We rent machines to prop builders, mould shops and stand makers, and they keep asking for big printed parts. I'd like a six-axis arm with an extruder on its flange that prints straight from plastic pellets. Plan on 200 a year. It should lay plastic 1.8 m out from the centre of its base, on tables 500 mm high, and work all the way round with no blind sector. Main axes need 90°/s, wrist axes 200°/s. For the extruder: PLA at 200 °C, 2 kg an hour, beads about 4 mm wide, two hours between refills. Some customers will take it off and hang up their own tool, so the flange is ISO 9409-1-100-6-M8 and carries 60 kg, centred up to 150 mm beyond the flange and 180 mm off its axis.

These units get hard use. They stand in dusty halls with the odd splash, and go from site to site by forklift. Keep the whole thing under 850 kg; the forks are 150 x 60 mm and spread to 1 m between centres. Our floor plates have six M20 threads on a 594 mm circle, with two 20 mm pins opposite each other on the same circle, midway between threads. Somebody will run an axis past its end at full speed with the extruder on. Swapping a small part afterwards is fine, a wrecked gear or casting isn't. If the power fails, the arm has to stay where it is.

Our fitters change motors on site without measuring kit, and afterwards the nozzle must be back within 2 mm. The cabinet stays on the floor and isn't part of this job: it runs on 400 V three-phase, holds the drives, and wants all the joint positions over one RS-422 cable. All cables must unplug at the base.

## Design

**What the load and the table ask**

With the barrel plumb and the flange turned sideways, the nozzle stands 170 + 96 = 266 mm beside the wrist centre. A nozzle 1.8 m out then needs the wrist at √(1800² − 266²) = 1,780 mm. I set the shoulder 350 mm out and 815 mm up, the link arm at 850 mm, and the forearm at 820 mm along and 145 mm up. That gives 350 + 850 + 833 = 2,033 mm, so the elbow is still bent at the table's far edge.

The 60 kg tool is far heavier than the extruder, so it sets the load on the drives. With the arm level, its centre lies 0.85 + 0.82 + 0.32 = 1.99 m from A2, which is 1,170 N m. At A5 the lever is √(320² + 180²) = 367 mm, or 216 N m.

**Wrist motors behind the elbow**

The three wrist motors, 6.5 kg each, could sit at the wrist and save the long shafts. But A3 has 1,200 N m. The tool takes 589 N × 1.14 m = 671 N m, and a wrist of an estimated 35 kg takes 280 N m. Motors at the wrist would add 19.5 × 9.81 × 0.82 = 157 N m, which leaves some 90 N m for the forearm itself, its shafts and the cables. So they stay 0.35 m behind the elbow, where they take off 67 N m instead.

Two nested tubes and an inner shaft carry the drives forward. The aluminium forearm outgrows the steel shafts by about 0.3 mm in 30 K. The shafts are therefore located in the wrist alone: the tubes' rear bearing slides in its seat, and a bellows couples the inner shaft.

**Gears for the three heavy axes**

Each main axis has a cycloidal reducer whose own bearings carry the next link. On A2 the estimated links add (85 × 0.43 + 115 × 0.9 + 35 × 1.67) × 9.81 = 1,950 N m, so it must hold about 3,120 N m. The 25 N m motor through 141:1 at 85 % gives 3,000 N m, too little. Through 171:1 it gives 3,600 N m, and 102°/s at 2,900 rpm. That does without a balancer. A1 and A3 keep 141:1, good for 128°/s, but A1's drive is held to 102°/s to spare its buffer.

**A wrist that fits round its shafts**

Hollow strain-wave gears let one drive pass through another. A4 gives 255 N m and A5 250 N m, each against some 224 N m with the wrist's own weight. A6 gives 155 N m against 589 × 0.18 = 106 N m. Bevel pairs turn the drives across the wrist and toothed belts take them to A5 and A6. Eccentric rollers tension those belts; the motors' slotted slides tension the two behind the elbow.

**Turning past a full circle**

A fixed dog in the base would be met 34° either side of the stop block, leaving 360 − 68 = 292° of travel. Instead the block pushes a loose ring, which turns 41° each way before a tooth of the base casting stops it. A1 then swings ±187° between hard stops, and the controller uses ±185°.

With the arm stretched, an overrun at 128°/s with the extruder would bring an estimated 1,250 J, the motor's rotor some 400 J more, and a 60 kg tool at full reach another 600 J: 2,250 J in all. A1's drive is therefore held to 102°/s, which leaves 2,250 × (102 / 128)² = 1,430 J. Each single-use buffer takes 1,700 J at up to 80 kN. At the tooth that is 80 × 180 / 130 = 111 kN, or 46 MPa of shear over 60 × 40 mm. Its flank bears 230 MPa and the ring 200 MPa in bending; common ductile iron yields from 250 MPa. The buffer is replaced and the tooth stays.

**From pellet to bead**

Filament would need no feed throat, but the customer wants pellets, so a 20 mm screw does the work. Its channel goes from 3.7 mm deep to 1.7 mm, about 2:1 in area. At 80 rpm the shallow end drags along ½ × π² × 20² × 1.675 × 1.33 × 0.289 × 0.85 ≈ 1,080 mm³/s, some 4 kg an hour before back pressure.

The screw needs 35 N m. Through the 10:1 gearbox, with its losses, that is 3.7 N m at the stepper, which gives about 6 N m at 800 rpm. At 50 bar the screw pushes back with 1.6 kN, taken by two angular-contact bearings.

Pellets must not soften in the throat. The barrel hangs on steatite bushes and a thin stainless neck that pass about 0.22 W/K, or 40 W at 200 °C. Fins and a fan shed that with a rise of about 10 K. Two 350 W band heaters cover this loss and the 200 W that 2 kg an hour takes up. The chute falls at 45° through a 36 mm passage. The PET hopper holds about 7.6 litres, some 5 kg.

**Castings, sheet and bar at 200 a year**

Sand casting suits this number for the hollow links. Base, column and link arm are ductile iron; forearm, wrist body and swing housing are aluminium A356. They need draft, cores with a way out, and raised pads where a cutter must reach. The drum, the supply tray and the brackets are laser-cut sheet, and most round parts are turned. Screw, barrel and feed bush are 42CrMo4, hardened and ground, because pellets wear them. Reducers, motors, bearings, belts, heaters and sockets are bought.

**Cables through six joints**

Two loops roll inside the base drum as A1 turns. The cables of the four outer motors run inside the link arm; the dress conduit runs outside in clamps. The extruder's hose spans 1,610 mm from forearm to head, set by the wrist's full range. One board on the column reads all six resolvers and sends them down one RS-422 cable. The base's sockets sit on one screwed plate, which passes through the window of the drum's connector box, so the drum comes off without unwiring.

**Finding zero on site**

Each axis has a sprung feeler that drops into a notch on the neighbouring link, and a screw-on probe reads its lowest point. Dowels hold it within about 0.03 mm. On A2 the notch lies 195 mm out, so at 1.95 m that is 0.3 mm.

**Building and repairing it**

The A1 reducer and stop go under the column, which is lowered on to the base. Then come the A2 drive, link arm and forearm. The wrist is built on the bench with its three shafts and slid in from the front. The wrist motors, extruder, cables and drum follow. Motors come off from outside; the arm is propped first, as each motor takes its brake with it. A forgotten prop would let it fall, so a plate on the end of the A2 and A3 motors, and of their spares, warns the fitter to secure the arm first. The wrist motors lack one and need it too, as a tool off its axis swings down without their brakes. A plate can be overlooked, so A2 and A3 also need a locking bolt each, sized for the torques above. That is missed: where a bolt can cross from casting to casting, clear of gear, stops and cables, has to be worked out. A dead motor can't bring the arm to its bolt: a hoist must then carry the arm there, with that axis's brake released.

**Check against the brief**

- Reach: met, 2,033 mm to the wrist against 1,780 mm; over a 500 mm table it stands 874 mm up, 59 mm above the shoulder.
- All round: met, ±185°.
- Speed: met by the ratios, 102°/s at the slowest main axis against 90, and 245°/s at the slowest wrist axis against 200. Lifting 60 kg at 90°/s, A2 asks 3,120 × 1.57 / 0.85 = 5.8 kW of a 4.9 kW motor, whose short-time rating has to be checked.
- 60 kg: met on the wrist for holding still. Acceleration is to be tested, and so are A2 and A3, which rest on estimated link masses.
- Floor plate: met, six 22 mm holes on the 594 mm circle, with two reamed 20 mm holes midway between them.
- Flange: met, M8 threads on a 100 mm circle round a 63 mm pilot. A pin fixed in the flange would bar every tool that has a pin of its own, so the extruder's 8 mm pin stands in its adapter, and the flange keeps an open 8 H7 hole.
- Mass: budget 690 kg. With the fork pockets it may come to about 750 kg, still under 850 kg; to be weighed.
- Forks: the openings fit, 188 × 88 mm and 900 mm apart. At 750 kg the bent arms see 3,680 N × 205 mm over 65 × 25 mm, about 110 MPa, under a third of the 345 MPa at which their S355 steel yields. The forks come in from behind. One that stood out more than some 300 mm in front of its pocket would meet the dress conduit beside the shoulder, so a plate welded across each pocket's front mouth halts it there. If the truck shoves the arm along the floor, at a friction of 0.5, the plate sees 3,680 N × 94 mm / 4 over 100 × 12 mm, about 36 MPa. The arm hangs on the forks' last 250 mm, far out from the truck, whose rating there has to be checked. Balance is to be tested.
- Power failure: all six motors have brakes; holding is to be tested.
- Overrun: A1's buffer suffices by the sums above, even with a 60 kg tool, if the drive is cut, to be tested. Left on at its peak, it adds 5,000 × 36 / 180 = 1,000 J, too much: how the cabinet cuts it in time has to be settled. A2 and A3 sacrifice their stop blocks and A5 meets a rubber buffer, also to be tested, once a sum shows that the blocks' 30 mm posts bend before a casting suffers. A4 and A6 have software limits only, so there this is missed: an overrun would tear the hose. Both need hard stops with replaceable buffers; fixed ones leave less than a full turn, which has to be checked against the print paths.
- Zero within 2 mm: to be tested with all six axes together. Doing it without measuring kit is missed: the fitter needs the probe that reads the feelers. So each arm must carry a probe of its own, and the converter board an input for it, with a sealed socket in the box's wall, as the seven cables fill the entry. The probe's signal, the board's circuit and the socket's place have to be worked out.
- 2 kg an hour, 200 °C and the 4 mm bead from a 3 mm bore: to be tested.
- Two hours: met, about 2.5 hours.
- Dust and splashes: gears and converter box are sealed; to be tested. The orders for the stepper, fan and terminal box name no splash protection yet, and must.
- Cabinet: met, one data cable, everything unplugs at the base. The customer must still say whether it also holds the extruder's stepper driver and heater relays.

The hose is the weak spot in use. As laid it hangs an estimated 125 mm above the nozzle's tip, and a softer one would sag further. For tall prints this is missed: they need a shorter hose and narrower wrist limits, which have to be worked out together with the hard stops of A4 and A6.

The model below still lacks the locking bolts, the wrist motors' warning plates, splash protection for the stepper, fan and terminal box, the wrist stops, the probe with its input and socket, and the shorter hose with its narrower wrist limits. All of these must be in place before release.

design.py (build123d, millimetres) builds the pieces and their assembly, and ends with product, the parts list, where each made piece names the folder of its shop programs. Its other words: bodies: what moves as one, the first standing still; joins: how the copies of a body hold; joints: a tree, each at 0 in the pose drawn; stops: copies that meet at the end of a range; couples: gears, screws, belts and cables; followers: pushed along until they touch; springs: their two ends; order: each copy with the way it comes from, and how far; show: about six seconds of the product at work; stands: false if it is held, hung or bolted down; mounted: what a wall, door or bench holds; pushed: stays until it is moved on; yearly: how many are made in a year; spec: the ratings, loads, sizes and flows of such a product; drives: what moves each axis; tools: tool points with their payload; harnesses: wires and cables with their ends, holds and runs, cut to length. Part 1 of 6:

FILE: design.py
"""Six-axis industrial arm of the 60 kg class, carrying a single-screw pellet extruder."""

import math
from bisect import bisect
from collections import defaultdict, namedtuple
from functools import cache
from itertools import accumulate

from build123d import *


# Each link has X forward, Y along its own hinge and Z up. Round pieces lie along Z, with their keyway toward +X.
# Outlines are lists of corners and profiles are lists of (diameter, place); a third number rounds the corner, or chamfers it if negative.
WAYS = {"+X": Vector(1, 0, 0), "-X": Vector(-1, 0, 0), "+Y": Vector(0, 1, 0), "-Y": Vector(0, -1, 0), "+Z": Vector(0, 0, 1), "-Z": Vector(0, 0, -1)}
PITCH = {3: 0.5, 4: 0.7, 5: 0.8, 6: 1, 8: 1.25, 10: 1.5, 12: 1.75, 16: 2}
CLEARANCE = {3: 3.4, 4: 4.5, 5: 5.5, 6: 6.6, 8: 9, 10: 11, 12: 13.5, 16: 17.5, 20: 22}
Holes = namedtuple("Holes", "places d depth thread sink fit", defaults=(0, None, False))
Turned = namedtuple("Turned", "outer inner", defaults=((),))
Flange = namedtuple("Flange", "side at corners")
Folded = namedtuple("Folded", "t radius corners holes windows", defaults=((),))


def spot(axis, at, point=(0, 0)):
    """The point that lies at 'at' along an axis and has these two other coordinates."""
    k = "XYZ".index(axis[-1])
    return Vector(*point[:k], at, *point[k:])


def polar(radius, angle, centre=(0, 0)):
    return centre[0] + radius * math.cos(math.radians(angle)), centre[1] + radius * math.sin(math.radians(angle))


def ring(diameter, count, first=0, centre=(0, 0)):
    return [polar(diameter / 2, first + 360 * k / count, centre) for k in range(count)]


def grid(width, height, centre=(0, 0)):
    return [(centre[0] + u * width / 2, centre[1] + v * height / 2) for u, v in ((-1, -1), (1, -1), (1, 1), (-1, 1))]


def rectangle(width, height, radius=0, centre=(0, 0)):
    return [(*p, radius) for p in grid(width, height, centre)]


def on(side, at, points=((0, 0),)):
    """Places on a face that looks toward side."""
    return [(spot(side, at, p), WAYS[side]) for p in points]


def around(radius, angles, heights):
    """Places on an upright cylinder."""
    return [(Vector(*polar(radius, a), z), Vector(*polar(1, a), 0)) for a in angles for z in heights]


def tapped(places, size, thread, through=False, sink=None):
    return Holes(places, size, thread if through else thread + 3 * PITCH[size], thread, sink)


def bolted(places, size, depth, sink=None):
    """Clearance holes, placed at the seat of the head; sink is a counterbore (diameter, height) above that seat."""
    return Holes(places, CLEARANCE[size], depth, 0, sink)


def reamed(places, size, depth):
    return Holes(places, size, depth, fit=True)


def dowelled(places, size, depth):
    """Blind holes, into which dowels are pressed down to the floor."""
    return reamed(places, size - PRESS, depth)


# Axes
SHOULDER = (350, 815)
LINK_LENGTH, FOREARM_RISE, FOREARM_LENGTH, FLANGE_REACH = 850, 145, 820, 170
ELBOW, TUBE_LINE = (LINK_LENGTH, 0), (0, FOREARM_RISE)
LIMITS = {"A1": (-185, 185), "A2": (-135, 35), "A3": (-120, 158), "A4": (-350, 350), "A5": (-119, 119), "A6": (-350, 350)}
ARM_HEADING, TOOL_HEADING = -90, -44
A1_ANGLE, A2_ANGLE, A3_ANGLE = -31, -73, 103
PRESS, BOND = 0.02, 0.03  # by which a pressed bore is under its shaft, and a bonded or set-screwed one over it
DRAFT = 0.02  # slope of cast faces
SLIP, WIDE_SLIP = 0.04, 0.1  # by which a small spigot, and a large, milled or hot one, is under its bore

# Cycloidal reducers: z = 0 is the seat of the case, and the output looks toward +z
Reducer = namedtuple("Reducer", "body flange bolts carrier out_bolts out_size pin_circle crank_circle eye")
LARGE, SMALL = Reducer(310, 370, 344, 250, 200, 16, 276, 152, 52), Reducer(266, 322, 296, 212, 168, 12, 236, 128, 44)
CASE_SPIGOT, CASE_FLANGE, CASE_LENGTH, OUTPUT_FACE, OUTPUT_PILOT = 30, 18, 90, 94, 100
CASE_BOLTS, OUTPUT_BOLTS, RING_PINS, RING_PIN, ECCENTRIC = 32, 12, 40, 10, 2
DISC_AT, DISC_WIDTH, SPUR_AT, MAIN_BEARING_AT = (19, 39), 18, (-28, -16), (-4, 59)
CASE_DRAIN = (-33.75, 58)  # angle and height of the port in each case
BOLT_STEP = 2 * 360 / CASE_BOLTS  # between the two bolts of a stop block
# A stop block stands on a reducer's flange under two of its bolts. A dowel in the hole between them takes its shear, and its foot bears on the case
# The spigot alone centres a reducer: its flange is ordered with a radial slot for each dowel, which bears on the slot's flanks
Stop = namedtuple("Stop", "size depth post height pad buffer first_bolts flare", defaults=(0,))
SHOULDER_STOP = Stop(LARGE, 74, 30, 68, (50, 45), (40, 15, 14), (0, 9))
ELBOW_STOP, BASE_STOP = SHOULDER_STOP._replace(size=SMALL, first_bolts=(0, 2)), Stop(LARGE, 55, 50, 70, (31, 45), (45, 60, 12), (1,), 26)
STOP_PLATE, STOP_SEAT, STOP_DOWEL, STOP_DOWEL_SUNK, STOP_SLOT, STOP_GAUGE = 20, 11, (16, 60), 20, 17, 32
RATIO = {"A1": 141, "A2": 171, "A3": 141, "A4": 80, "A5": 100, "A6": 50, "screw": 10}

# Servomotors: z = 0 is the flange face, and the shaft points to -z
Motor = namedtuple("Motor", "flange plate square notch stack tail tail_end cap length spigot bolts screw shaft reach key stator rotor bearing")
MAIN_MOTOR = Motor(190, 18, 180, 63, 255, 130, 320, 90, 345, 180, 215, 12, 32, 58, 10, 160, 96, (72, 17))
ELBOW_MOTOR = MAIN_MOTOR._replace(stack=135, tail_end=235, length=260)
WRIST_MOTOR = Motor(96, 10, 94, 28, 145, 80, 195, 60, 215, 80, 100, 6, 19, 50, 6, 72, 42, (42, 12))
MOTOR_KEY_RISE, MOTOR_SEAT = 2.5, 210
WARNING_PLATE = (40, 60, 0.8)  # on the end of the motors whose brakes hold the arm up

# Strain-wave gears of the wrist, laid out like the reducers: size 40 sets, 135 across, each with a crossed-roller bearing beyond its cup.
# A4 and A6 take the high-torque set, 53 long, rated 268 N m at 80 : 1 and 178 N m at 50 : 1.
# The hub of A5 has room for the short-cup set, 27 long, which at 100 : 1 bears a mean of 260 N m and repeated peaks of 398 N m.
# The rollers of A5 and A6 run on 96 mm and bear 450 N m; those of A4 carry the whole wrist, run on 120 mm and bear 760 N m
Wave = namedtuple("Wave", "flange plate body hub face bolts out_bolts out_size cup")
LONG_CUP, SPLINE_RING = 24, 26  # by which the high-torque cup is longer, and where its circular spline meets the bearing's outer ring
NARROW = Wave(135, 10, 112, 94, 36, tuple(ring(123, 12)), tuple(ring(80, 12, 15)), 6, 0)
LONG = NARROW._replace(plate=35, face=NARROW.face + LONG_CUP, cup=LONG_CUP)
WIDE = Wave(146, 55, 146, 118, 66, tuple(ring(136, 16, 11.25)), tuple(ring(98, 12, 15)), 8, LONG_CUP)
FLEXSPLINE, WAVE_SPIGOT, WAVE_PILOT, WAVE_BACK, WAVE_LENGTH = 102, 100, 44, 4, 31
WAVE_INPUT, WAVE_JOURNAL, WAVE_ROOM = (2.5, 18), 19.5, WAVE_BACK + 0.1  # the generator's hub, the bearing ahead of it, the depth of the spigot's bore
OUTPUT_SPIGOT = NARROW.face - WAVE_JOURNAL

# Mastering: at these angles the feeler of each axis's gauge cartridge drops into the notch of a stud on the other link.
# A gauge's plane is the underside of its holder; its foot, with two screws and two dowels, lies toward -x, and the stud's seat NOTCH_GAP below
MASTERING = {"A1": 0, "A2": -90, "A3": 90, "A4": 0, "A5": 0, "A6": 90}
GAUGE_REACH, LONG_REACH, GAUGE_SHEET, NOTCH_GAP, NOTCH_HEAD, NOTCH_DEPTH, NOTCH_FLATS = 56, 80, 6, 10, 3.5, 2, 10
GAUGE_FOOT, GAUGE_BOLTS, GAUGE_PINS, GAUGE_DOWEL, DOWEL_PLAY = 42, (-8, 8), (-16, 16), (4, 14), 0.01  # the dowels keep the feeler within 0.03 mm
GAUGE_SLOT = 5  # long; the second dowel stands in it and only clocks the holder
GAUGE_SPRING, PROBE_THREAD, FEELER_TIP = (2, 15), 12, -11  # the probe screws on to M12 x 1
GAUGE = Turned([(8, -GAUGE_SHEET, -0.7), (8, 0), (14, 0, -0.5), (14, 8, -0.5), (PROBE_THREAD, 8), (PROBE_THREAD, 20, -0.7)], [(4, -GAUGE_SHEET), (4, GAUGE_SPRING[0]), (7, GAUGE_SPRING[0]), (7, 20)])
FEELER = Turned([(0.5, FEELER_TIP), (4 - SLIP, FEELER_TIP + 3), (4 - SLIP, GAUGE_SPRING[1]), (6.8, GAUGE_SPRING[1]), (6.8, 18, -0.3)])
FEELER_GROOVE, FEELER_STROKE = (2.3, -GAUGE_SHEET - 0.7, -GAUGE_SHEET), FEELER_TIP + GAUGE_SHEET + NOTCH_GAP - NOTCH_HEAD + NOTCH_DEPTH - 0.25


def notch_stud(head):
    return Turned([(5, -7, -0.5), (5, 0), (12, 0), (12, head, -1)])


def holder_outline(reach):
    side = [(10, 10, 8), (8 - reach, GAUGE_FOOT / 2, 3), (-8 - reach, GAUGE_FOOT / 2, 3)]
    return [*((x, -y, r) for x, y, r in side[::-1]), *side]


def holder_holes(reach):
    return [bolted(on("+Z", GAUGE_SHEET, [(-reach, y) for y in GAUGE_BOLTS]), 5, GAUGE_SHEET), tapped(on("+Z", GAUGE_SHEET), 8, GAUGE_SHEET, through=True),
            reamed(on("+Z", GAUGE_SHEET, [(-reach, GAUGE_PINS[0])]), GAUGE_DOWEL[0] + DOWEL_PLAY, GAUGE_SHEET)]


def holder_slot(reach, stock=0):
    width = GAUGE_DOWEL[0] + DOWEL_PLAY - 2 * stock
    return rectangle(width, GAUGE_SLOT - 2 * stock, width / 2, (-reach, GAUGE_PINS[1]))


def gauge_foot(plane, reach=GAUGE_REACH):
    return Plane(plane.from_local_coords((-reach, 0, 0)), plane.x_dir, plane.z_dir)


def gauge_holes(foot, name="gauge"):
    """The holes of the face that a holder stands on."""
    screws, pins = ([(foot.from_local_coords((0, y, 0)), foot.z_dir) for y in row] for row in (GAUGE_BOLTS, GAUGE_PINS))
    return {name: tapped(screws, 5, 12), name + " dowels": dowelled(pins, GAUGE_DOWEL[0], GAUGE_DOWEL[1] - GAUGE_SHEET)}


def notch_hole(places, sink=None):
    return tapped(places, 5, 9, sink=sink)


def stop_pins(stop, first=0, centre=(0, 0)):
    return [polar(stop.size.bolts / 2, first + (k + 0.5) * BOLT_STEP, centre) for k in stop.first_bolts]


def case_ring(stop, first=0, centre=(0, 0), clear=0):
    """A reducer's case bolts, without those that lie within so many places of a dowel."""
    return [p for k, p in enumerate(ring(stop.size.bolts, CASE_BOLTS, first, centre)) if all(abs(k - 2 * n - 1) > clear for n in stop.first_bolts)]


def link_notch(stop, angle, face, centre):
    """The seat on the link arm that faces the gauge of the stop block at this angle from the arm."""
    radial = stop.size.body / 2 + STOP_GAUGE
    return on("+Y", face - CASE_FLANGE - stop.height - GAUGE_SHEET - NOTCH_GAP, [polar(GAUGE_REACH, angle - 90, polar(radial, angle, centre))])


def plug_holes(places, depth, stock):
    """Spot-faced M10 ports, drilled on into a gear's room."""
    return tapped(places, 10, 12, sink=(18, stock))._replace(depth=depth)


# Base
A1_SEAT, A2_SEAT, A3_SEAT = 505, -62, -70
BASE_TOP, BASE_CROWN = A1_SEAT - OUTPUT_FACE, 60
FOOT, FOOT_HEIGHT, SOLE, SOLE_CHAMFER = 660, 38, 520, 1.5
DRUM_BORE, DRUM_SHEET, DRUM_TOP, DRUM_ARC = 536, 2, 517, 179.6
DRUM_BOTTOM = FOOT_HEIGHT + 4
BASE_SKIN = [(0, -4), (FOOT, -4), (FOOT - 3, FOOT_HEIGHT, 8), (DRUM_BORE, FOOT_HEIGHT, 3), (DRUM_BORE - 1.2, 66, 3), (484, 66, 4), (478, 42, 6),
             (370, 42, 30), (296, 130, 80), (280, BASE_TOP + 4), (0, BASE_TOP + 4)]
BASE_ROOM = [(0, -40), (SOLE - 6, -40), (SOLE, -4), (SOLE - 20, 12, 8), (340, 12, 40), (250, 122, 80), (238, BASE_TOP - BASE_CROWN - 2, 4),
             (OUTPUT_PILOT - 10, BASE_TOP - BASE_CROWN - 2, 4), (OUTPUT_PILOT - 14, BASE_TOP + 40), (0, BASE_TOP + 40)]
DRUM_SCREW_ANGLES, DRUM_SCREW_HEIGHT = (-67.5, -22.5, 22.5, 67.5), 54
STRAP_SHEET, STRAP_ARC, STRAP_SCREW_ANGLE, STRAP_SPAN, STRAP_SCREW_HEIGHTS = 6, 12, 3, (280, 513), (300, 495)
DRUM_WINDOW = (46, 160, 312)  # arc, bottom, top
LOOP_RADIUS, LOOP_FOOT, LOOP_HEAD, LOOP_FLOOR = 215, 135, 143, 40  # the two cable loops in the drum
BASE_HOLES = {
    "anchors": bolted(on("+Z", FOOT_HEIGHT - 2, ring(594, 6, 30)), 20, FOOT_HEIGHT - 2, (40, 3)),
    "pins": reamed(on("+Z", FOOT_HEIGHT, ring(594, 2)), 20, FOOT_HEIGHT),
    "output": bolted(on("-Z", BASE_TOP - BASE_CROWN, ring(LARGE.out_bolts, OUTPUT_BOLTS, 15 + A1_ANGLE)), LARGE.out_size, BASE_CROWN, (26, 3)),
    "drum": tapped(around(DRUM_BORE / 2, [a + turn for turn in (0, 180) for a in DRUM_SCREW_ANGLES], [DRUM_SCREW_HEIGHT]), 6, 13),
    "clips": tapped(on("+Z", LOOP_FLOOR, [polar(LOOP_RADIUS, side * LOOP_FOOT) for side in (-1, 1)]), 8, 14, sink=(20, 2)),
    "earth": tapped(on("+Z", LOOP_FLOOR, [polar(LOOP_RADIUS, -175)]), 6, 13, sink=(20, 2)),
}
# A1 turns more than once round, so its stop is dragged: the block on the gear pushes a ring by its dog, until the ring's recess meets a tooth of the base casting.
# The block's faces flare, so that each buffer meets the dog squarely. In a crash it is crushed by 36 mm, takes 1700 J at up to 80 kN, and is replaced;
# the tooth then bears 230 MPa on its flank and 45 MPa in shear, and the ring 200 MPa in bending
DRAG_SEAT, DRAG_RING, DRAG_HEIGHT, DRAG_TOOTH, DRAG_RECESS, DRAG_FILLET = 240, 320, 40, 60, 148, 6.5
DRAG_FLOOR, DOG_TIP, DOG_ARC, DOG_HEIGHT = BASE_TOP - DRAG_HEIGHT - 0.5, 201, 16, 95
DRAG_REBATE, DRAG_TOP = 256, DRAG_HEIGHT + 2  # the output flange of the gear keeps the ring down by this rebate
DRAG_MEETS = BASE_STOP.flare + DOG_ARC / 2  # degrees from the block to the dog when they meet
DRAG_TOOLING = bolted(on("+Z", DRAG_TOP, [polar((DRAG_SEAT + DRAG_RING) / 4, a) for a in (-110, -55, 55, 110)]), 8, DRAG_TOP)
DRAG_TRAVEL, DRAG_HEADING = LIMITS["A1"][1] + 2 - 180 + DRAG_MEETS, 180 - (BASE_STOP.first_bolts[0] + 0.5) * BOLT_STEP
A1_GAUGE = Plane((DRUM_BORE / 2 + DRUM_SHEET + NOTCH_GAP, 0, 474), WAYS["-Z"], WAYS["+X"])
# The notch of A1 stands on a post that is dowelled to the base casting. It looks through a wide hole in the drum, which comes off without touching it
POST_SEAT, POST_SHEET, POST_SOLE, POST_FOOT, POST_DOWEL = 254.5, 10, FOOT_HEIGHT + 1, 76, (6, 20)
POST_FACE = POST_SEAT + POST_SHEET
POST_STUD = A1_GAUGE.origin.X - NOTCH_GAP + NOTCH_HEAD - POST_FACE
POST_OUTLINE = [(-POST_FOOT / 2, POST_SOLE, 2), (POST_FOOT / 2, POST_SOLE, 2), (15, A1_GAUGE.origin.Z + 14, 10), (-15, A1_GAUGE.origin.Z + 14, 10)]
POST_BOLTS, POST_PINS = ([(side * y, DRUM_SCREW_HEIGHT) for side in (-1, 1)] for y in (11, 27))
POST_HOLES = {"screws": bolted(on("+Z", 4, POST_BOLTS), 6, 4, (11, POST_SHEET - 4)), "dowel holes": reamed(on("+Z", POST_SHEET, POST_PINS), POST_DOWEL[0] + DOWEL_PLAY, POST_SHEET),
              "notch": tapped(on("+Z", POST_SHEET, [(0, A1_GAUGE.origin.Z)]), 5, POST_SHEET, through=True)}
BASE_HOLES |= {"post": tapped(on("+X", POST_SEAT, POST_BOLTS), 6, 16, through=True), "post dowels": dowelled(on("+X", POST_SEAT, POST_PINS), POST_DOWEL[0], POST_DOWEL[1] - POST_SHEET)}
DRUM_NOTCH = Holes(around(DRUM_BORE / 2 + DRUM_SHEET, [MASTERING["A1"]], [A1_GAUGE.origin.Z]), 18, 3)
DRUM_HOLES = {
    "foot": bolted(around(DRUM_BORE / 2 + DRUM_SHEET, DRUM_SCREW_ANGLES, [DRUM_SCREW_HEIGHT]), 6, 3),
    "seams": bolted(around(DRUM_BORE / 2 + DRUM_SHEET, (STRAP_SCREW_ANGLE - 90, 90 - STRAP_SCREW_ANGLE), STRAP_SCREW_HEIGHTS), 6, 3),
}
STRAP_HOLES = tapped(around(DRUM_BORE / 2, (-STRAP_SCREW_ANGLE, STRAP_SCREW_ANGLE), STRAP_SCREW_HEIGHTS), 6, STRAP_SHEET + 1, through=True)

# Connector box: x is up, and the walls fold toward the drum
PANEL_OUT, PANEL_HEIGHT, PANEL_SIZE = 355, 233, (170, 250)
PANEL_SOCKETS = {"motors": (0, -42), "head": (0, 18), "data": (-35, -88), "bus 1": (-50, 66), "bus 2": (-17, 88),
                 "air 1": (17, 66), "air 2": (50, 88), "earth": (35, -88)}
# The sockets sit in a screwed plate, and are wired in front of the box. Turned on its edge the plate passes the box's window, so the drum comes off the cables whole
PANEL_SHEET, PANEL_WINDOW, PANEL_BOLTS = 3, (134, 214), [(x, y) for x in (-75, 75) for y in (-100, 0, 100)]
HEAVY_CUTOUT, HEAVY_BOLTS = (36, 86), (32, 103)  # bulkhead housing of size 16 B
ROUND_CUTOUT, AIR_CUTOUT, CLINCH_HOLE = 20, 22, 5.4


def panel_wall(side, way):
    """A wall of the connector box, cut to lie against the drum."""
    drum, (high, wide) = DRUM_BORE / 2 + DRUM_SHEET, (v / 2 for v in PANEL_SIZE)
    sign = 1 if side[0] == "+" else -1
    if side[1] == "Y":
        reach = PANEL_OUT - math.sqrt(drum ** 2 - (wide - 2) ** 2)
        return Flange(side, sign * wide, [(-way * (high - 5), reach), (way * (high - 5), reach)])
    chord = math.sqrt(drum ** 2 - (wide - 5) ** 2)
    return Flange(side, sign * high, [(-way * (wide - 5), PANEL_OUT - chord), (0, PANEL_OUT - drum ** 2 / chord, drum), (way * (wide - 5), PANEL_OUT - chord)])


def boxed(size, walls, relief=5):
    """Four walls in turn, with a relief at each corner."""
    return [item for pair in zip(grid(size[0] - 2 * relief, size[1] - 2 * relief), walls) for item in pair]


WALL_WAYS = (("-Y", 1), ("+X", 1), ("+Y", -1), ("-X", -1))
CONNECTOR_BOX = Folded(2, 2, boxed(PANEL_SIZE, [panel_wall(*w) for w in WALL_WAYS]), {"plate": Holes(on("-Z", 0, PANEL_BOLTS), CLINCH_HOLE, 2)}, [rectangle(*PANEL_WINDOW, 6)])
SOCKET_PLATE = Folded(PANEL_SHEET, 0, rectangle(*(side - 4 for side in PANEL_SIZE), 5), {
    "rim": bolted(on("-Z", 0, PANEL_BOLTS), 4, PANEL_SHEET),
    "round": Holes(on("-Z", 0, [PANEL_SOCKETS[n] for n in ("data", "bus 1", "bus 2")]), ROUND_CUTOUT + 0.3, PANEL_SHEET),
    "air": Holes(on("-Z", 0, [PANEL_SOCKETS[n] for n in ("air 1", "air 2")]), AIR_CUTOUT + 0.3, PANEL_SHEET),
    "heavy": Holes(on("-Z", 0, [p for n in ("motors", "head") for p in grid(*HEAVY_BOLTS[::-1], PANEL_SOCKETS[n])]), CLINCH_HOLE, PANEL_SHEET),
    "earth": bolted(on("-Z", 0, [PANEL_SOCKETS["earth"]]), 5, PANEL_SHEET),
}, [rectangle(*HEAVY_CUTOUT[::-1], 2, PANEL_SOCKETS[n]) for n in ("motors", "head")])

# Column
MOTOR_STANDOFF = 97  # from a large reducer's seat to its motor's face
A1_MOTOR_FACE, A2_MOTOR_FACE, A3_MOTOR_FACE = A1_SEAT + MOTOR_STANDOFF, A2_SEAT + MOTOR_STANDOFF, 66
COLUMN_PLATE, COLUMN_HUB = [(564, 520), (564, 551, 12)], [(378, A1_SEAT - 6), (378, 552, 10), (290, 596, 20)]
HAUNCH_ROOM, HAUNCH_ROOM_SPAN = [(90, -46), (140, -66, 20), (228, -66, 20), (228, 125, 20), (160, 125, 20), (90, 46)], (548, 577)
COLUMN_ROOM = [(0, 440), (300, 446), (300, A1_SEAT + 34, 4), (260, A1_SEAT + 38, 10), (230, 570, 10), (170, 573, 4), (170, 660), (0, 664)]
HOOD_RADIUS, HOOD_FOOT, HOOD_FLOOR, HOOD_WALL = 192, (128, 236), 530, 21
HOOD_SLOPE = 29.5  # of the face under the shoulder
HOOD_HOLE = Holes([(spot("Y", 0, polar(125, HOOD_SLOPE, (HOOD_FOOT[1] + 0.1, HOOD_FLOOR))), spot("Y", 0, polar(1, HOOD_SLOPE - 90)))], 40, 12)  # cored
HOOD_SECTIONS = [(-46, 1.5), (0, 0), (144, 4)]  # y, inset
HAUNCH_ROWS = [(534, 104, 250, -190, 208, 2.2), (560, 108, 256, -130, 192, 2.4), (600, 118, 290, -72, 168, 2.8), (650, 140, 320, -40, 148, 3), (700, 175, 330, -30, 120, 3)]
PAD_TOP, FORK_LINE, FORK_WIDTH = 572, -80, 100
FORK_FOOT = (0, 220)
FORK_BOLTS = grid(60, 50, FORK_FOOT)
RDC_CENTRE, RDC_SIZE, RDC_HEIGHT, RDC_BOLTS = (-270, 0), (196, 134), 54, grid(40, 70, (45, 0))
CABLE_HOLE, CABLE_HOLES, GLAND_SEAT, GLAND_RIM = 64, [polar(226, side * LOOP_HEAD) for side in (-1, 1)], 543, 74
CLAMP_STANDOFF, CLAMP_WIDTH, CLAMP_LENGTH, CLAMP_BOLTS = 60, 30, 86, 68
CONDUIT, HOSE, HOSE_OFFSET = 48, 24, 40
TRUNK, BRANCH, TWIG = 33, 39, 26  # the motor cables in the drum, in their conduit and on the forearm
FRONT_CLAMP = (455, -20, 628)
A2_STOP_ANGLE, A3_STOP_ANGLE = -51.25, -3.5  # of the first stop block, from X toward Z
A2_CASE_TURN, A3_CASE_TURN = A2_STOP_ANGLE - BOLT_STEP / 2, A3_STOP_ANGLE - BOLT_STEP / 2
COLUMN_HOLES = {
    "A1 case": tapped(on("-Z", A1_SEAT, [(x, -y) for x, y in case_ring(BASE_STOP)]), 12, 25),
    "A2 case": tapped(on("-Y", A2_SEAT, case_ring(SHOULDER_STOP, A2_CASE_TURN, SHOULDER)), 12, 25),
    "A1 motor": tapped(on("+Z", A1_MOTOR_FACE, ring(MAIN_MOTOR.bolts, 4, 45)), 12, 20),
    "A2 motor": tapped(on("+Y", A2_MOTOR_FACE, ring(MAIN_MOTOR.bolts, 4, 45, SHOULDER)), 12, 31, through=True),
    "tooling": bolted(on("+Z", 555, [polar(262, side * a) for side in (-1, 1) for a in (58, 128, 160)]), 8, 40),
    "forks": tapped(on("+Z", PAD_TOP, [(FORK_LINE + x, side * y) for side in (1, -1) for x, y in FORK_BOLTS]), 16, 27),
    "post": tapped(on("+Z", COLUMN_HUB[-1][1], [(-122, 0)]), 8, 14),
    "earth": tapped(on("+Z", COLUMN_HUB[-1][1] - 3, [(-120, -45)]), 6, 13, sink=(18, 4)),
    "box": tapped(on("+Z", PAD_TOP, [(RDC_CENTRE[0] + x, y) for x, y in RDC_BOLTS]), 6, 13),
    "clamp": tapped(on("-Z", FRONT_CLAMP[2], [(FRONT_CLAMP[0] + s * CLAMP_BOLTS / 2, FRONT_CLAMP[1]) for s in (-1, 1)]), 6, 12),
    **gauge_holes(gauge_foot(A1_GAUGE)),
    "A1 stop": dowelled(on("-Z", A1_SEAT, [(x, -y) for x, y in stop_pins(BASE_STOP)]), STOP_DOWEL[0], STOP_DOWEL_SUNK),
    "A2 stops": dowelled(on("-Y", A2_SEAT, stop_pins(SHOULDER_STOP, A2_CASE_TURN, SHOULDER)), STOP_DOWEL[0], STOP_DOWEL_SUNK),
    "A1 plugs": plug_holes(on("+Z", COLUMN_HUB[-1][1] - 5, [(-15, side * 117) for side in (-1, 1)]), 42, 6),  # to fill and to vent
    "A2 plugs": plug_holes(on("+Y", A2_MOTOR_FACE - 1, ring(220, 4, 0, SHOULDER)[:2]), 34, 1),
}
POCKET_SIZE, POCKET_WALL, POCKET_LENGTH, POCKET_CENTRE = (200, 100), 6, 250, (450, 720)
FORK_STOP = (100, 116, 12)  # a plate across each pocket's front mouth, which keeps the fork out of the dress pack
FORK_SHEET, FORK_BEND = 25, 50
FORK_LINE_POINTS = [(175, PAD_TOP), (296, PAD_TOP), (350, PAD_TOP + 72), (350, 750)]  # the outer face of the arm

# Resolver converter: box, lid and board
BOARD_SIZE, BOARD_SHEET, BOARD_CENTRE, BOARD_LIFT = (156, 80), 1.6, (0, 14), 16
BOARD_SCREWS, PLUG_ROW = grid(146, 70), -31
ENTRY_PITCH, ENTRY_COUNT, ENTRY_HEIGHT, ENTRY_BOLTS = 18, 7, BOARD_LIFT + 6, 146
ENTRY_PLACES = [ENTRY_PITCH * ((ENTRY_COUNT - 1) / 2 - k) for k in range(ENTRY_COUNT)]
RDC_WALL, RDC_FLOOR, RDC_CORNER, RDC_LID, RDC_SCREWS = 7, 8, 20, 3, grid(182, 120)
RDC_WINDOW, SEAL_CORD, SEAL_GROOVE = rectangle(130, 20, 7, (0, ENTRY_HEIGHT + 1)), 2, (3, 1.5)
RDC_HOLES = {"floor screws": bolted(on("+Z", RDC_FLOOR, RDC_BOLTS), 6, RDC_FLOOR), "board screws": tapped(on("+Z", RDC_FLOOR, [(x, y + BOARD_CENTRE[1]) for x, y in BOARD_SCREWS]), 3, RDC_FLOOR, through=True),
             "lid screws": tapped(on("+Z", RDC_HEIGHT, RDC_SCREWS), 4, 11),
             "entry screws": tapped(on("-Y", -RDC_SIZE[1] / 2, [(s * ENTRY_BOLTS / 2, ENTRY_HEIGHT) for s in (-1, 1)]), 4, RDC_WALL + 1, through=True)}
# Just inside the entry each cable's bared screen is clipped all round to a rail. The faces under the rail and under the box are left bare, so the screens end on the earthed column
SCREEN_LINE, SCREEN_RAIL, CABLE_GRIP = -54, (138, 9, 3), 5.6
SCREEN_BOLTS = [(side * 64, SCREEN_LINE) for side in (-1, 1)]
SCREEN_HOLES = bolted(on("+Z", RDC_FLOOR + SCREEN_RAIL[2], SCREEN_BOLTS), 4, SCREEN_RAIL[2])
RDC_HOLES["rail screws"] = tapped(on("+Z", RDC_FLOOR, SCREEN_BOLTS), 4, RDC_FLOOR, through=True)
RDC_LID_HOLES = bolted(on("+Z", RDC_LID, RDC_SCREWS), 4, RDC_LID)
BOARD_PLUGS = {**{f"J{k}": (*(f"{pair}{k}_{leg}" for pair in ("EXC", "SIN", "COS") for leg in "PN"), f"TEMP{k}", "GND") for k in range(1, 7)},
               "J7": ("+24V", "GND", "TX_P", "TX_N", "+24V", "GND", "RX_P", "RX_N")}
# Micro-Fit headers. The plug that carries 24 V is one column wider, so it goes into no resolver's header
Header = namedtuple("Header", "columns pegs")  # the pegs are measured from pin 1
HEADERS = {plug: Header(5, (2.16, 9.86)) if "+24V" in nets else Header(4, (2.16, 6.86)) for plug, nets in BOARD_PLUGS.items()}
FIRST_PIN, PEG_ROW = 4.5, PLUG_ROW - 4.32

# Link arm
LINK_FACES = (A2_SEAT - OUTPUT_FACE, A3_SEAT - OUTPUT_FACE)
LINK_WALL, LINK_FLANGES, LINK_RECESSES, LINK_WINDOW = 10, (26, 22), (236, 196), 84
LINK_ROWS = [(x, outer, inner, -half, half, 4.5) for x, outer, inner, half in (
    (-165, -250, -172, 20), (-155, -258, -169, 57), (-130, -272, -167, 102), (-90, -289, -166, 138), (-45, -304, -166, 159), (0, -318, -166, 165),
    (60, -335, -166, 160), (154, -355, -165, 142), (292, -366, -165, 120), (446, -369, -167, 107), (580, -368, -173, 106), (672, -359, -178, 112),
    (750, -343, -180, 123), (850, -313, -180, 134), (900, -294, -180, 124), (945, -279, -180, 94), (974, -272, -182, 50), (984, -268, -185, 18))]
LINK_PAD_FACE, LINK_CLAMPS = -372, (228, 647)
HUB_BOSS, HUB_BOSS_PLACE = Turned([(16, -152, 2), (19, -138)]), (40, -174)  # on the front of the lower hub
LINK_LUGS, LUG_WIDTH, LUG_ROUNDS = ((168, 246, -104), (634, 684, -112)), 40, (32, 8)
LINK_CLIPS, LINK_CLIP_FACE, LINK_CABLE_LINE = (275, 600), -206, -258
LINK_HOLES = {
    "A2": bolted(on("-Y", LINK_FACES[0] - LINK_FLANGES[0], ring(LARGE.out_bolts, OUTPUT_BOLTS, 15 + A2_CASE_TURN + A2_ANGLE)), LARGE.out_size, LINK_FLANGES[0], (26, 3)),
    "A3": bolted(on("-Y", LINK_FACES[1] - LINK_FLANGES[1], ring(SMALL.out_bolts, OUTPUT_BOLTS, 15 + A3_CASE_TURN - A3_ANGLE, ELBOW)), SMALL.out_size, LINK_FLANGES[1], (20, 3)),
    "clamps": tapped(on("-Y", LINK_PAD_FACE, [(x, s * CLAMP_BOLTS / 2) for x in LINK_CLAMPS for s in (-1, 1)]), 6, 26, through=True),
    "tooling": bolted(on("+Y", -164, [(x, s * CLAMP_BOLTS / 2) for x in LINK_CLAMPS for s in (-1, 1)]), 6, 30),
    "clips": bolted(on("+Y", LINK_CLIP_FACE + 30, [(x, 0) for x in LINK_CLIPS]), 8, 30, (15, 14)),
    "notch": notch_hole([*link_notch(SHOULDER_STOP, A2_STOP_ANGLE + MASTERING["A2"], A2_SEAT, (0, 0)),
                         *link_notch(ELBOW_STOP, A3_STOP_ANGLE + ELBOW_STOP.first_bolts[1] * BOLT_STEP - MASTERING["A3"], A3_SEAT, ELBOW)], (14, 3)),
    "earth": tapped(on("-Y", LINK_FACES[0] - LINK_FLANGES[0], [polar(68, 60)]), 6, 13, sink=(20, 3)),
}
HAND_HOLES = Holes([(Vector(x, -264, z), WAYS["+Z"]) for x, z in zip(LINK_CLIPS, (134, 115))], 100, 14)  # cored in the back of the arm, over the clips

# Forearm
FOREARM_FRONT, FOREARM_BACK, FOREARM_TUBE, FOREARM_PILOT = 440, -214, 182, 140
FOREARM_ROWS = [(x, low, high, -half, half, n) for x, low, high, half, n in (
    (-150, 56, 230, 56, 3.2), (-60, -10, 236, 60, 3.5), (60, -60, 238, 60, 3.5), (170, -14, 238, 63, 3), (260, 34, 237, 73, 2.5), (340, 52, 235, 83, 2.2), (418, 58, 232, 87, 2))]
FOREARM_ROOM_ROWS = [(x, low, high, -half, half, n) for x, low, high, half, n in (
    (-128, 90, 216, 30, 2.6), (-60, 60, 223, 34, 3), (60, 40, 226, 34, 3), (170, 20, 226, 38, 3), (260, 48, 225, 58, 2.5), (340, 68, 221, 68, 2.2), (405, 84, 206, 61, 2))]
ELBOW_DRUM = [(0, A3_SEAT - 4), (328, A3_SEAT - 4), (334, 0), (330, 30, 30), (276, A3_MOTOR_FACE + 4), (0, A3_MOTOR_FACE + 4)]
# The elbow gear's room is cored by itself: a wall shuts its grease off from the hollow in which the wrist's shafts run
ELBOW_ROOM = [(0, -120), (250, -120), (256, A3_SEAT - 4), (258, -36), (296, -34, 8), (296, 18, 14), (260, 36, 10), (172, 38, 4), (170, A3_MOTOR_FACE + 4), (164, 115), (0, 115)]
ELBOW_CEILING, ELBOW_WALL = (-36, 108), 12
CORE_HOLE = Holes(on("+Y", 82, [(250, FOREARM_RISE)]), 60, 12)
BRACKET_FACE, BRACKET_FRONT = -93, 335
BELT_CASE = [(BRACKET_FACE, 38, -138), (-45, 88, -130), (0, 110, -124), (165, 105, -130), (204, 58, -138)]  # y, half height, front
BELT_ROOM, BELT_ROOM_FLOOR = [(-58, 30), (-32, 70), (4, 90), (156, 86), (182, 50)], -148
PLATE_BOLTS = [(y, FOREARM_RISE + s * z) for y, z in ((-69, 25), (-22, 88), (50, 99), (192, 45)) for s in (-1, 1)]
MOTOR_PLATE, MOTOR_SPACER, BELT_SPAN, MOTOR_SPREAD = 12, 58, 132.5, 23
WRIST_MOTOR_FACE = FOREARM_BACK - MOTOR_PLATE
MOTOR_LINES = {"A4": polar(BELT_SPAN, -MOTOR_SPREAD, TUBE_LINE), "A5": polar(BELT_SPAN, MOTOR_SPREAD, TUBE_LINE), "A6": TUBE_LINE}
MOTOR_BORES = {"A4": 70, "A5": 70, "A6": WRIST_MOTOR.spigot}
# The motors of A4 and A5 stand on slotted slides: they move in to take their belts and out to tension them, in sight through a window of the belt case
SLIDE_SHEET, SLIDE_TRAVEL, SLIDE_SLOTS, SLIDE_SIDES = 8, 7, [(62, -31), (62, 18), (-62, 24)], {"A4": -1, "A5": 1}
SLIDE_OUTLINE = [(-48, -48, 6), (48, -48), (48, -42), (75, -42, 5), (75, -20, 5), (48, -20, 3), (48, 7, 3), (75, 7, 5), (75, 29, 5), (48, 29, 3), (48, 48, 6),
                 (-48, 48, 6), (-48, 35, 3), (-75, 35, 5), (-75, 13, 5), (-48, 13, 3)]
SLIDE_HOLES = tapped(on("+Z", SLIDE_SHEET, ring(WRIST_MOTOR.bolts, 4, 45)), 6, SLIDE_SHEET, through=True)
# The three steel shafts are located in the wrist alone. The alloy arm outgrows them by 0.3 mm in 30 K:
# the rear bearing of the two tubes slides in its seat, and a bellows couples the inner shaft to its motor
TUBE_BEARING_FACE, TUBE_FLOAT = -171, 1
TRAY_FACE, TRAY_PADS = 262, (275, 30)
TRAY_BOLTS = [(x, y) for x in TRAY_PADS for y in (-18, 36)]
BRACKET_PAD = (285, 150)
BRACKET_BOLTS = grid(30, 44, BRACKET_PAD)
WRIST_BOLTS = ring(164, 8, 22.5)
FOREARM_HOLES = {
    "case": tapped(on("-Y", A3_SEAT, case_ring(ELBOW_STOP, A3_CASE_TURN)), 12, 25),
    "motor": tapped(on("+Y", A3_MOTOR_FACE, ring(ELBOW_MOTOR.bolts, 4, 45)), 12, 20),
    "stops": dowelled(on("-Y", A3_SEAT, stop_pins(ELBOW_STOP, A3_CASE_TURN)), STOP_DOWEL[0], STOP_DOWEL_SUNK),
    "plugs": plug_holes(on("+Y", A3_MOTOR_FACE, ring(236, 2)), 36, 5),  # to fill and to vent
    "windows": Holes([place for side in ("+Z", "-Z") for place in on(side, FOREARM_RISE + 108 * WAYS[side].Z, [(-181, 88)])], 40, 22),
    "wrist": tapped(on("+X", FOREARM_FRONT, [(y, FOREARM_RISE + z) for y, z in WRIST_BOLTS]), 8, 19),
    "plate": tapped(on("-X", FOREARM_BACK, PLATE_BOLTS), 6, 15),
    "tray": tapped(on("+Z", TRAY_FACE, TRAY_BOLTS), 6, 15),
    "bracket": tapped(on("-Y", BRACKET_FACE, BRACKET_BOLTS), 6, 13),
    "clip": tapped(on("+Y", BELT_CASE[-1][0], [(-178, 165)]), 8, 13),
}
MOTOR_PLATE_HOLES = {
    "rim": bolted(on("-X", WRIST_MOTOR_FACE, PLATE_BOLTS), 6, MOTOR_PLATE),
    "motor": tapped(on("-X", WRIST_MOTOR_FACE, ring(WRIST_MOTOR.bolts, 4, 45, TUBE_LINE)), 6, MOTOR_PLATE, through=True),
    **{axis: tapped(on("-X", WRIST_MOTOR_FACE, [(MOTOR_LINES[axis][0] + u, MOTOR_LINES[axis][1] + side * v) for u, v in SLIDE_SLOTS]), 6, MOTOR_PLATE, through=True)
       for axis, side in SLIDE_SIDES.items()},
}
SPACER = Turned([(WRIST_MOTOR.spigot - SLIP, -3, -0.5), (WRIST_MOTOR.spigot - SLIP, 0), (116, 0, -1), (116, MOTOR_SPACER, -1)],
                [(45, -3), (45, MOTOR_SPACER - 6), (WRIST_MOTOR.spigot, MOTOR_SPACER - 6), (WRIST_MOTOR.spigot, MOTOR_SPACER, -0.5)])
SPACER_HOLES = bolted(on("+Z", MOTOR_SPACER, ring(WRIST_MOTOR.bolts, 4, 45)), 6, MOTOR_SPACER)
SPACER_PORT = Holes(on("-X", -58, [(0, 32)]), 8, 37, 10)  # for the key of the coupling's set screw

# Dress pack on the forearm
TRAY_SIDE, TRAY_BACK, TRAY_FRONT = 112, -60, 303
TRAY_SOCKETS = {"bus 1": (110, 48), "bus 2": (60, 48), "air 1": (235, 36), "air 2": (200, 36)}
TRAY = Folded(3, 3, [Flange("+X", TRAY_FRONT, [(-34, 55, 3), (100, 55, 3)]), (262, 100), Flange("+Y", TRAY_SIDE, [(262, 56, 4), (140, 72, 4), (30, 72, 4)]), (30, 100), (10, 100), (-20, 138),
                     Flange("-X", TRAY_BACK, [(138, 38, 4), (110, 62, 4), (-18, 62, 4), (-72, 26, 4)]), (-20, -72), (60, -34)], {
    "floor": bolted(on("+Z", 3, TRAY_BOLTS), 6, 3),
    "round": Holes(on("+Y", TRAY_SIDE, [TRAY_SOCKETS[n] for n in ("bus 1", "bus 2")]), ROUND_CUTOUT + 0.3, 3),
    "air": Holes(on("+Y", TRAY_SIDE, [TRAY_SOCKETS[n] for n in ("air 1", "air 2")]), AIR_CUTOUT + 0.3, 3),
    "front": tapped(on("+X", TRAY_FRONT, [(-20, 27), (30, 27)]), 4, 3, through=True),
    "clips": bolted([*on("-X", TRAY_BACK, [(60, 27)]), *on("+Y", TRAY_SIDE, [(160, 25)])], 8, 3),
})
ELBOW_CLAMP = (148, -222)  # on the bracket, whose x is the forearm's z
BRACKET = Folded(5, 5, [(94, -238, 4), (205, -238, 4), Flange("+Y", BRACKET_FACE, [(205, 85, 8), (94, 85, 8)])], {
    "foot": bolted(on("-Y", BRACKET_FACE - 5, [(z, BRACKET_FRONT - x) for x, z in BRACKET_BOLTS]), 6, 5),
    "clamp": tapped(on("-Z", 0, [(ELBOW_CLAMP[0] + s * CLAMP_BOLTS / 2, ELBOW_CLAMP[1]) for s in (-1, 1)]), 6, 5, through=True),
    "clip": tapped(on("+Z", 5, [(178, -195)]), 8, 5, through=True),
    "earth": tapped(on("+Z", 5, [(104, -200)]), 5, 5, through=True),
})
CLAMP_GAP, CLAMP_EAR, LINER_BORE = 0.5, 20, 46
HOSE_THROAT = 18  # the hose is pushed through it into its eye
CLAMP_HOLES = bolted(on("+X", CLAMP_EAR, [(s * CLAMP_BOLTS / 2, 0) for s in (-1, 1)]), 6, CLAMP_EAR)
SADDLE_HOLES = bolted(on("+X", 0, [(s * CLAMP_BOLTS / 2, 0) for s in (-1, 1)]), 6, CLAMP_STANDOFF)

# Wrist: its origin is where the three axes meet
WRIST_BACK, WRIST_FLANGE, A5_SEAT, A6_SEAT = -238, 16, -69, 94
HOUSING_WALL, HOUSING_NOSE = FOREARM_LENGTH - FOREARM_FRONT + WRIST_BACK - WIDE.face, 156
HOUSING_STEP, HOUSING_FLOOR, TUBE_SEAL = 54, HOUSING_WALL - 20, (30, 42, 7)  # a DIN 3760 seal on the outer tube shuts the room of the A4 gear
WRIST_HOUSING = Turned([(FOREARM_PILOT - WIDE_SLIP, -5, -0.5), (FOREARM_PILOT - WIDE_SLIP, 0), (FOREARM_TUBE, 0, -1.5), (FOREARM_TUBE, HOUSING_STEP, -1.5), (168, HOUSING_STEP),
                        (HOUSING_NOSE, HOUSING_STEP + 10), (HOUSING_NOSE, HOUSING_WALL + 10, -1)],
                       [(128, -5, -0.5), (128, 32), (120, HOUSING_FLOOR), (TUBE_SEAL[1], HOUSING_FLOOR, -0.7), (TUBE_SEAL[1], HOUSING_FLOOR + TUBE_SEAL[2]), (36, HOUSING_FLOOR + TUBE_SEAL[2]),
                        (36, HOUSING_WALL), (WIDE.hub, HOUSING_WALL), (WIDE.hub, HOUSING_WALL + 4, -0.5), (WIDE.body + 1, HOUSING_WALL + 4), (WIDE.body + 1, HOUSING_WALL + 10, -0.5)])
WRIST_REACHES = {"A4": LONG_REACH, "A5": GAUGE_REACH, "A6": LONG_REACH}
WRIST_GAUGES = {"A4": Plane((WRIST_BACK + 9 - LONG_REACH, HOUSING_NOSE / 2 + NOTCH_GAP, 0), WAYS["-X"], WAYS["+Y"]), "A5": Plane((-86, 44, 0), WAYS["+X"], WAYS["+Y"]),
                "A6": Plane((FLANGE_REACH - 8, 72.5, 0), WAYS["+X"], WAYS["+Y"])}
WRIST_PADS = {axis: gauge_foot(WRIST_GAUGES[axis], reach) for axis, reach in WRIST_REACHES.items()}
HOUSING_HOLES = {"forearm": bolted(on("+Z", 39, WRIST_BOLTS), 8, 39, (14, HOUSING_WALL - 28)),
                 "output": bolted(on("-Z", HOUSING_FLOOR, WIDE.out_bolts), WIDE.out_size, HOUSING_WALL - HOUSING_FLOOR),
                 "plugs": plug_holes(around(HOUSING_NOSE / 2 - 1, (0, 180), [HOUSING_WALL - 7]), 62, 5),  # to fill and to vent
                 "notch": notch_hole(on("-Y", -HOUSING_NOSE / 2, [(0, FOREARM_LENGTH - FOREARM_FRONT + WRIST_GAUGES["A4"].origin.X)]))}
PINION_LINES = {"A5": (-187.5, 0), "A6": (-BELT_SPAN, 0)}
HUB, HUB_RIM, OVAL_TAIL, OVAL_FLANK = 146, -35, 50, 700
COVER_FACE, COVER_RIM, COVER_TOP, COVER_WALL, COVER_LAND, COVER_SCREWS = -100, 7, -124, 5, 13, 16
COVER_FIELD, FIELD_CENTRE, FIELD_RISE = (190, 56), (-75, 0), 1.5
BELT_FLOOR, CARTRIDGE_SEAT, CARTRIDGE_BORE, CARTRIDGE_FLANGE, CARTRIDGE_FLATS = -81, -79, 44, 66, 52
CARTRIDGE_BOLTS, CARTRIDGE_DEPTH, BEVEL_ROOM_END, GREASE_PORT = 55, 66.5, -122, -160
SLEEVE_BOSS, SLEEVE_BEARING, TIP_FACE, TIP_BEARING = -85, -83, -108, -120  # the faces of two bearings' bosses, and the shoulders in them
NECK_ROWS = [(-228, -80, 53, -53, 53, 2), (-205, -84, 48, -48, 48, 2.2), (-175, -86, 42, -46, 46, 2.7), (-140, -86, 38, -44, 44, 2.8), (-115, -86, 34, -38, 38, 2.8), (-101, -86, 22, -26, 26, 2.6)]
WEB_ROWS = [(-125, -84, -20, -32, 32, 3), (-100, -84, -38, -28, 28, 3), (-64, -84, -40, -28, 28, 3)]
NOSE, SWING_FACE, SWING_WALL, SWING_STEP, SWING_OPENING, CAP_FACE = 136, A5_SEAT + NARROW.face, 9, 77, 94, 78
SWING_HUB, SWING_SPIGOT = [(HUB, SWING_FACE - 4.5), (HUB, 46, 50), (121, CAP_FACE + 4)], [(52, SWING_FACE - OUTPUT_SPIGOT - 3), (52, -30)]
SWING_ROOM = [(0, -22), (104, -22, 6), (104, 60, 8), (88, 64), (88, 125), (0, 128)]
NOSE_ROOM = [(0, 68), (42, 68, 3), (44, 100), (44, 141), (0, 143)]  # it leaves a wall of 11 mm to the face and the step that clear the wrist body
NOSE_BEARING = 58
CAP_BOLTS = ring(107, 6, 30)
SWING_CAP = Turned([(SWING_OPENING - WIDE_SLIP, -4, -0.5), (SWING_OPENING - WIDE_SLIP, 0), (122, 0, -1), (122, 12, 4), (96, 14), (86, 46, 8)], [(84, -4, -0.5), (72, 39)])
CAP_HOLES = bolted(on("+Z", 7, CAP_BOLTS), 5, 7, (9.5, 8))
# Tool flange to ISO 9409-1-100-6-M8, with four more threads between those six
FLANGE_THICKNESS, FLANGE_PILOT, FLANGE_BOLTS, FLANGE_PIN = FLANGE_REACH - A6_SEAT - LONG.face, 63, [p for k, p in enumerate(ring(100, 12)) if k % 6], (50, 0)
TOOL_FLANGE = Turned([(WAVE_PILOT - SLIP, -OUTPUT_SPIGOT, -0.5), (WAVE_PILOT - SLIP, 0), (125, 0, -1), (125, FLANGE_THICKNESS, -1)],
                     [(FLANGE_PILOT, FLANGE_THICKNESS - 7), (FLANGE_PILOT, FLANGE_THICKNESS, -0.5)])

FLANGE_HOLES = {"output": bolted(on("+Z", 9, NARROW.out_bolts), 6, 9, (11, 7)), "tool": tapped(on("+Z", FLANGE_THICKNESS, FLANGE_BOLTS), 8, FLANGE_THICKNESS, through=True),
                "pin": reamed(on("+Z", FLANGE_THICKNESS, [FLANGE_PIN]), 8 + DOWEL_PLAY, FLANGE_THICKNESS),  # 8 H7, open for the tool's pin
                "notch": notch_hole(on("-X", NOTCH_GAP - WRIST_GAUGES["A6"].origin.Y, [(0, FLANGE_THICKNESS / 2)]))}

# Wrist drive
BEARINGS = {"6000": (10, 26, 8), "6804": (20, 32, 7), "6900": (10, 22, 6), "6902": (15, 28, 7), "6904": (20, 37, 9), "6806": (30, 42, 7), "7202": (15, 35, 11)}
BEARING_SEATS = {name: (outside + BOND, width) for name, (_, outside, width) in BEARINGS.items()}
FLOATING_SEAT = (BEARINGS["6806"][1] + 0.02, BEARINGS["6806"][2] + TUBE_FLOAT)
NEEDLE, STEADY_BUSH, STEADY_DEPTH = (10, 14, 10), (10, 14, 16), 160  # on the bush the inner shaft whirls at 4900 rpm, 1.8 times its top speed
CIRCLIPS = {10: (9.6, 13.5, 1), 20: (19, 23.2, 1.2)}  # DIN 471: groove, mean outside, thickness
Key = namedtuple("Key", "width length seat rise")
WRIST_KEY, SCREW_KEY = Key(3, 12, 1.8, 1.4), Key(5, 20, 3, 2.3)  # DIN 6885
MITRE_MODULE, MITRE_TEETH, MITRE_FACE, MITRE_TOE, MITRE_BACK = 2, 20, 8, 16, 32
PULLEY_TEETH, PULLEY_LIP, PULLEY_WIDTH, PULLEY_HUB = 32, 1.5, 14, (35, 16)
LARGE_TEETH = 40  # the belt of A5 steps up, so that the axis has 80 : 1 in all and its long tube stays at 3270 rpm
GROOVE_DEPTH, GROOVE_ROOT, GROOVE_FLANK, GROOVE_TIP = 2.16, 1.6, 6, 0.48  # HTD 5M: depth, root radius, flank angle, tip radius
BELT_PITCH, BELT_WIDTH, BELT_BACK = 5, 12, 1.7
ROLLER, ROLLER_BORE, ROLLER_WIDTH, ROLLER_THROW = 24, 15, 9, 4
TENSIONERS = {"A5": ((-70, 37.1), 18), "A6": ((-70, -34.7), 33)}  # place and height
TUBE_PULLEYS = {"A4": -172.5, "A5": -197.5}
WRIST_PULLEYS = {"A5": -85, "A6": -101.5}
A6_SHAFT_END, A6_SHAFT_TIP, CROSS_PIN = -232, TIP_BEARING + 8.5, 3
TUBE_STOP = WAVE_INPUT[0] + 2  # the outer tube butts on a lip in its wave generator
SHAFTS = {  # outside, bore, length
    "A4 tube": (30, 22, FOREARM_LENGTH + WRIST_BACK - TUBE_STOP - TUBE_PULLEYS["A4"] + PULLEY_WIDTH),
    "A5 tube": (20, 13, FOREARM_LENGTH + PINION_LINES["A5"][0] - MITRE_TOE - TUBE_PULLEYS["A5"] + PULLEY_WIDTH),
    "A6 shaft": (10, 0, FOREARM_LENGTH + A6_SHAFT_TIP - A6_SHAFT_END),
    "Short pinion shaft": (10, 0, PULLEY_WIDTH - WRIST_PULLEYS["A5"] - MITRE_TOE),
    "Long pinion shaft": (10, 0, PULLEY_WIDTH - WRIST_PULLEYS["A6"] - MITRE_TOE),
}
# The rear end of the outer tube is ground down, so that its bearing slides on by hand and is bonded: no pressing force passes through the A4 gear
TUBE_JOURNAL, JOURNAL_LENGTH = SHAFTS["A4 tube"][0] - PRESS - BOND, TUBE_BEARING_FACE + BEARINGS["6806"][2] - TUBE_PULLEYS["A4"] + PULLEY_WIDTH
NEEDLE_SEAT = reamed(on("+Z", SHAFTS["A5 tube"][2]), NEEDLE[1] - 0.03, NEEDLE[2] + 2)
STEADY_SEAT = reamed(on("-Z", 0), STEADY_BUSH[1] - 0.03, STEADY_DEPTH)  # the bush is pressed down to its shoulder
STEADY_ENTRY = Holes(on("-Z", 0), STEADY_BUSH[1] + 0.5, STEADY_DEPTH - STEADY_BUSH[2] - 2)
PINION_CLIP, TIP_CLIP = (MITRE_BACK + 1 + BEARINGS["6000"][2] - MITRE_TOE, 1), FOREARM_LENGTH + TIP_BEARING - A6_SHAFT_END
SHAFT_CLIPS = {  # the face of each circlip that stops a bearing, and the side of it on which the clip lies
    "A4 tube": [], "A5 tube": [(FOREARM_LENGTH + WRIST_BACK + WAVE_ROOM - TUBE_PULLEYS["A5"] + PULLEY_WIDTH, -1)],
    "A6 shaft": [(TIP_CLIP, -1), (TIP_CLIP + BEARINGS["6900"][2], 1)], "Short pinion shaft": [PINION_CLIP], "Long pinion shaft": [PINION_CLIP]}
SHAFT_LEAD = 0.5
PIN_HOLE = reamed(on("-Y", -SHAFTS["A6 shaft"][0] / 2, [(0, FOREARM_LENGTH + GREASE_PORT - A6_SHAFT_END)]), CROSS_PIN - PRESS, SHAFTS["A6 shaft"][0])
SLEEVE_START = A5_SEAT + WAVE_JOURNAL + BEARINGS["6902"][2]
SLEEVE_LENGTH = SLEEVE_START - WRIST_PULLEYS["A5"] + PULLEY_WIDTH + PULLEY_LIP
SLEEVE_COLLAR = (SLEEVE_START - A5_SEAT - WAVE_INPUT[0], SLEEVE_START - SLEEVE_BEARING - BEARINGS["6904"][2])
INPUT_SLEEVE = Turned([(15, 0, -0.5), (15, BEARINGS["6902"][2]), (20, BEARINGS["6902"][2], -0.5), (20, SLEEVE_COLLAR[0]), *((24, z) for z in SLEEVE_COLLAR), (20, SLEEVE_COLLAR[1]), (20, SLEEVE_LENGTH, -0.5)],
                      [(11, 0), (11, SLEEVE_LENGTH - NEEDLE[2] - 1), (NEEDLE_SEAT.d, SLEEVE_LENGTH - NEEDLE[2] - 1), (NEEDLE_SEAT.d, SLEEVE_LENGTH, -0.3)])
INPUT_JOURNAL = A6_SEAT + WAVE_JOURNAL + LONG.cup
INPUT_SHAFT = Turned([(10, MITRE_TOE, -0.5), (10, MITRE_BACK), (20, MITRE_BACK, -0.5), (20, NOSE_BEARING + 7), (23, NOSE_BEARING + 7), (23, A6_SEAT + WAVE_INPUT[0]), (20, A6_SEAT + WAVE_INPUT[0]),
                      (20, A6_SEAT + WAVE_JOURNAL), (19, A6_SEAT + WAVE_JOURNAL + 1), (19, INPUT_JOURNAL, -0.5), (15, INPUT_JOURNAL), (15, INPUT_JOURNAL + BEARINGS["6902"][2], -0.5)])
SLEEVE_KEYS, INPUT_KEYS = [(20, SLEEVE_START - A5_SEAT - WAVE_INPUT[1]), (20, SLEEVE_LENGTH)], [(10, MITRE_TOE), (20, A6_SEAT + WAVE_INPUT[1])]  # diameter and outer end
BEARING_CAP = Turned([(22 - SLIP, TIP_BEARING + BEARINGS["6900"][2] - TIP_FACE, -0.3), (22 - SLIP, 0), (46, 0), (46, 6, -0.5)],
                     [(18, TIP_BEARING + BEARINGS["6900"][2] - TIP_FACE, -0.3), (18, -2)])
BEARING_CAP_BOLTS, TIP_STEPS = ring(36, 2), [(48, TIP_FACE), (18, BEVEL_ROOM_END - 2), (BEARING_SEATS["6900"][0], TIP_BEARING)]
BEARING_CAP_HOLES = {"screws": bolted(on("+Z", 3.5, BEARING_CAP_BOLTS), 4, 3.5, (8, 2.5)), "buffer": tapped(on("+Z", 6), 8, 8, through=True)}
CARTRIDGE_END, CARTRIDGE_HEAD = CARTRIDGE_SEAT + MITRE_BACK + 1, 3
CARTRIDGE = Turned([(CARTRIDGE_BORE - SLIP, CARTRIDGE_END, -1), (CARTRIDGE_BORE - SLIP, 0), (CARTRIDGE_FLANGE, 0), (CARTRIDGE_FLANGE, CARTRIDGE_HEAD, -0.5)],
                   [(26 + BOND, CARTRIDGE_END, -0.5), (26 + BOND, CARTRIDGE_END + 8), (22, CARTRIDGE_END + 8),
                    (22, CARTRIDGE_HEAD - 8), (26 + BOND, CARTRIDGE_HEAD - 8), (26 + BOND, CARTRIDGE_HEAD, -0.5)])
CARTRIDGE_HOLES = bolted(on("+Z", CARTRIDGE_HEAD, ring(CARTRIDGE_BOLTS, 2)), 4, CARTRIDGE_HEAD)


def pulley_tip(teeth):
    return round(BELT_PITCH * teeth / math.pi - 1.14, 1)


def pulley_rim(teeth):
    return round(pulley_tip(teeth) + 6)


def pulley_blank(bore, teeth=PULLEY_TEETH):
    """The pulley of the outer tube has a hub, in which the middle tube runs; that of a motor has one toward the motor."""
    rim = [(pulley_rim(teeth), 0), (pulley_rim(teeth), PULLEY_LIP), (pulley_tip(teeth), PULLEY_LIP), (pulley_tip(teeth), PULLEY_WIDTH)]
    if bore == WRIST_MOTOR.shaft:
        rim = [(PULLEY_HUB[0], -PULLEY_HUB[1], -0.5), (PULLEY_HUB[0], 0), *rim]
    if bore < SHAFTS["A4 tube"][0]:
        return Turned(rim, [(bore + BOND, rim[0][1], -0.4), (bore + BOND, PULLEY_WIDTH, -0.4)])
    seat, width = BEARING_SEATS["6904"]
    end = PULLEY_WIDTH + 1 + width
    return Turned([*rim, (44, PULLEY_WIDTH), (44, end, -0.5)], [(TUBE_JOURNAL + BOND, 0, -0.4), (TUBE_JOURNAL + BOND, end - width), (seat, end - width), (seat, end, -0.4)])
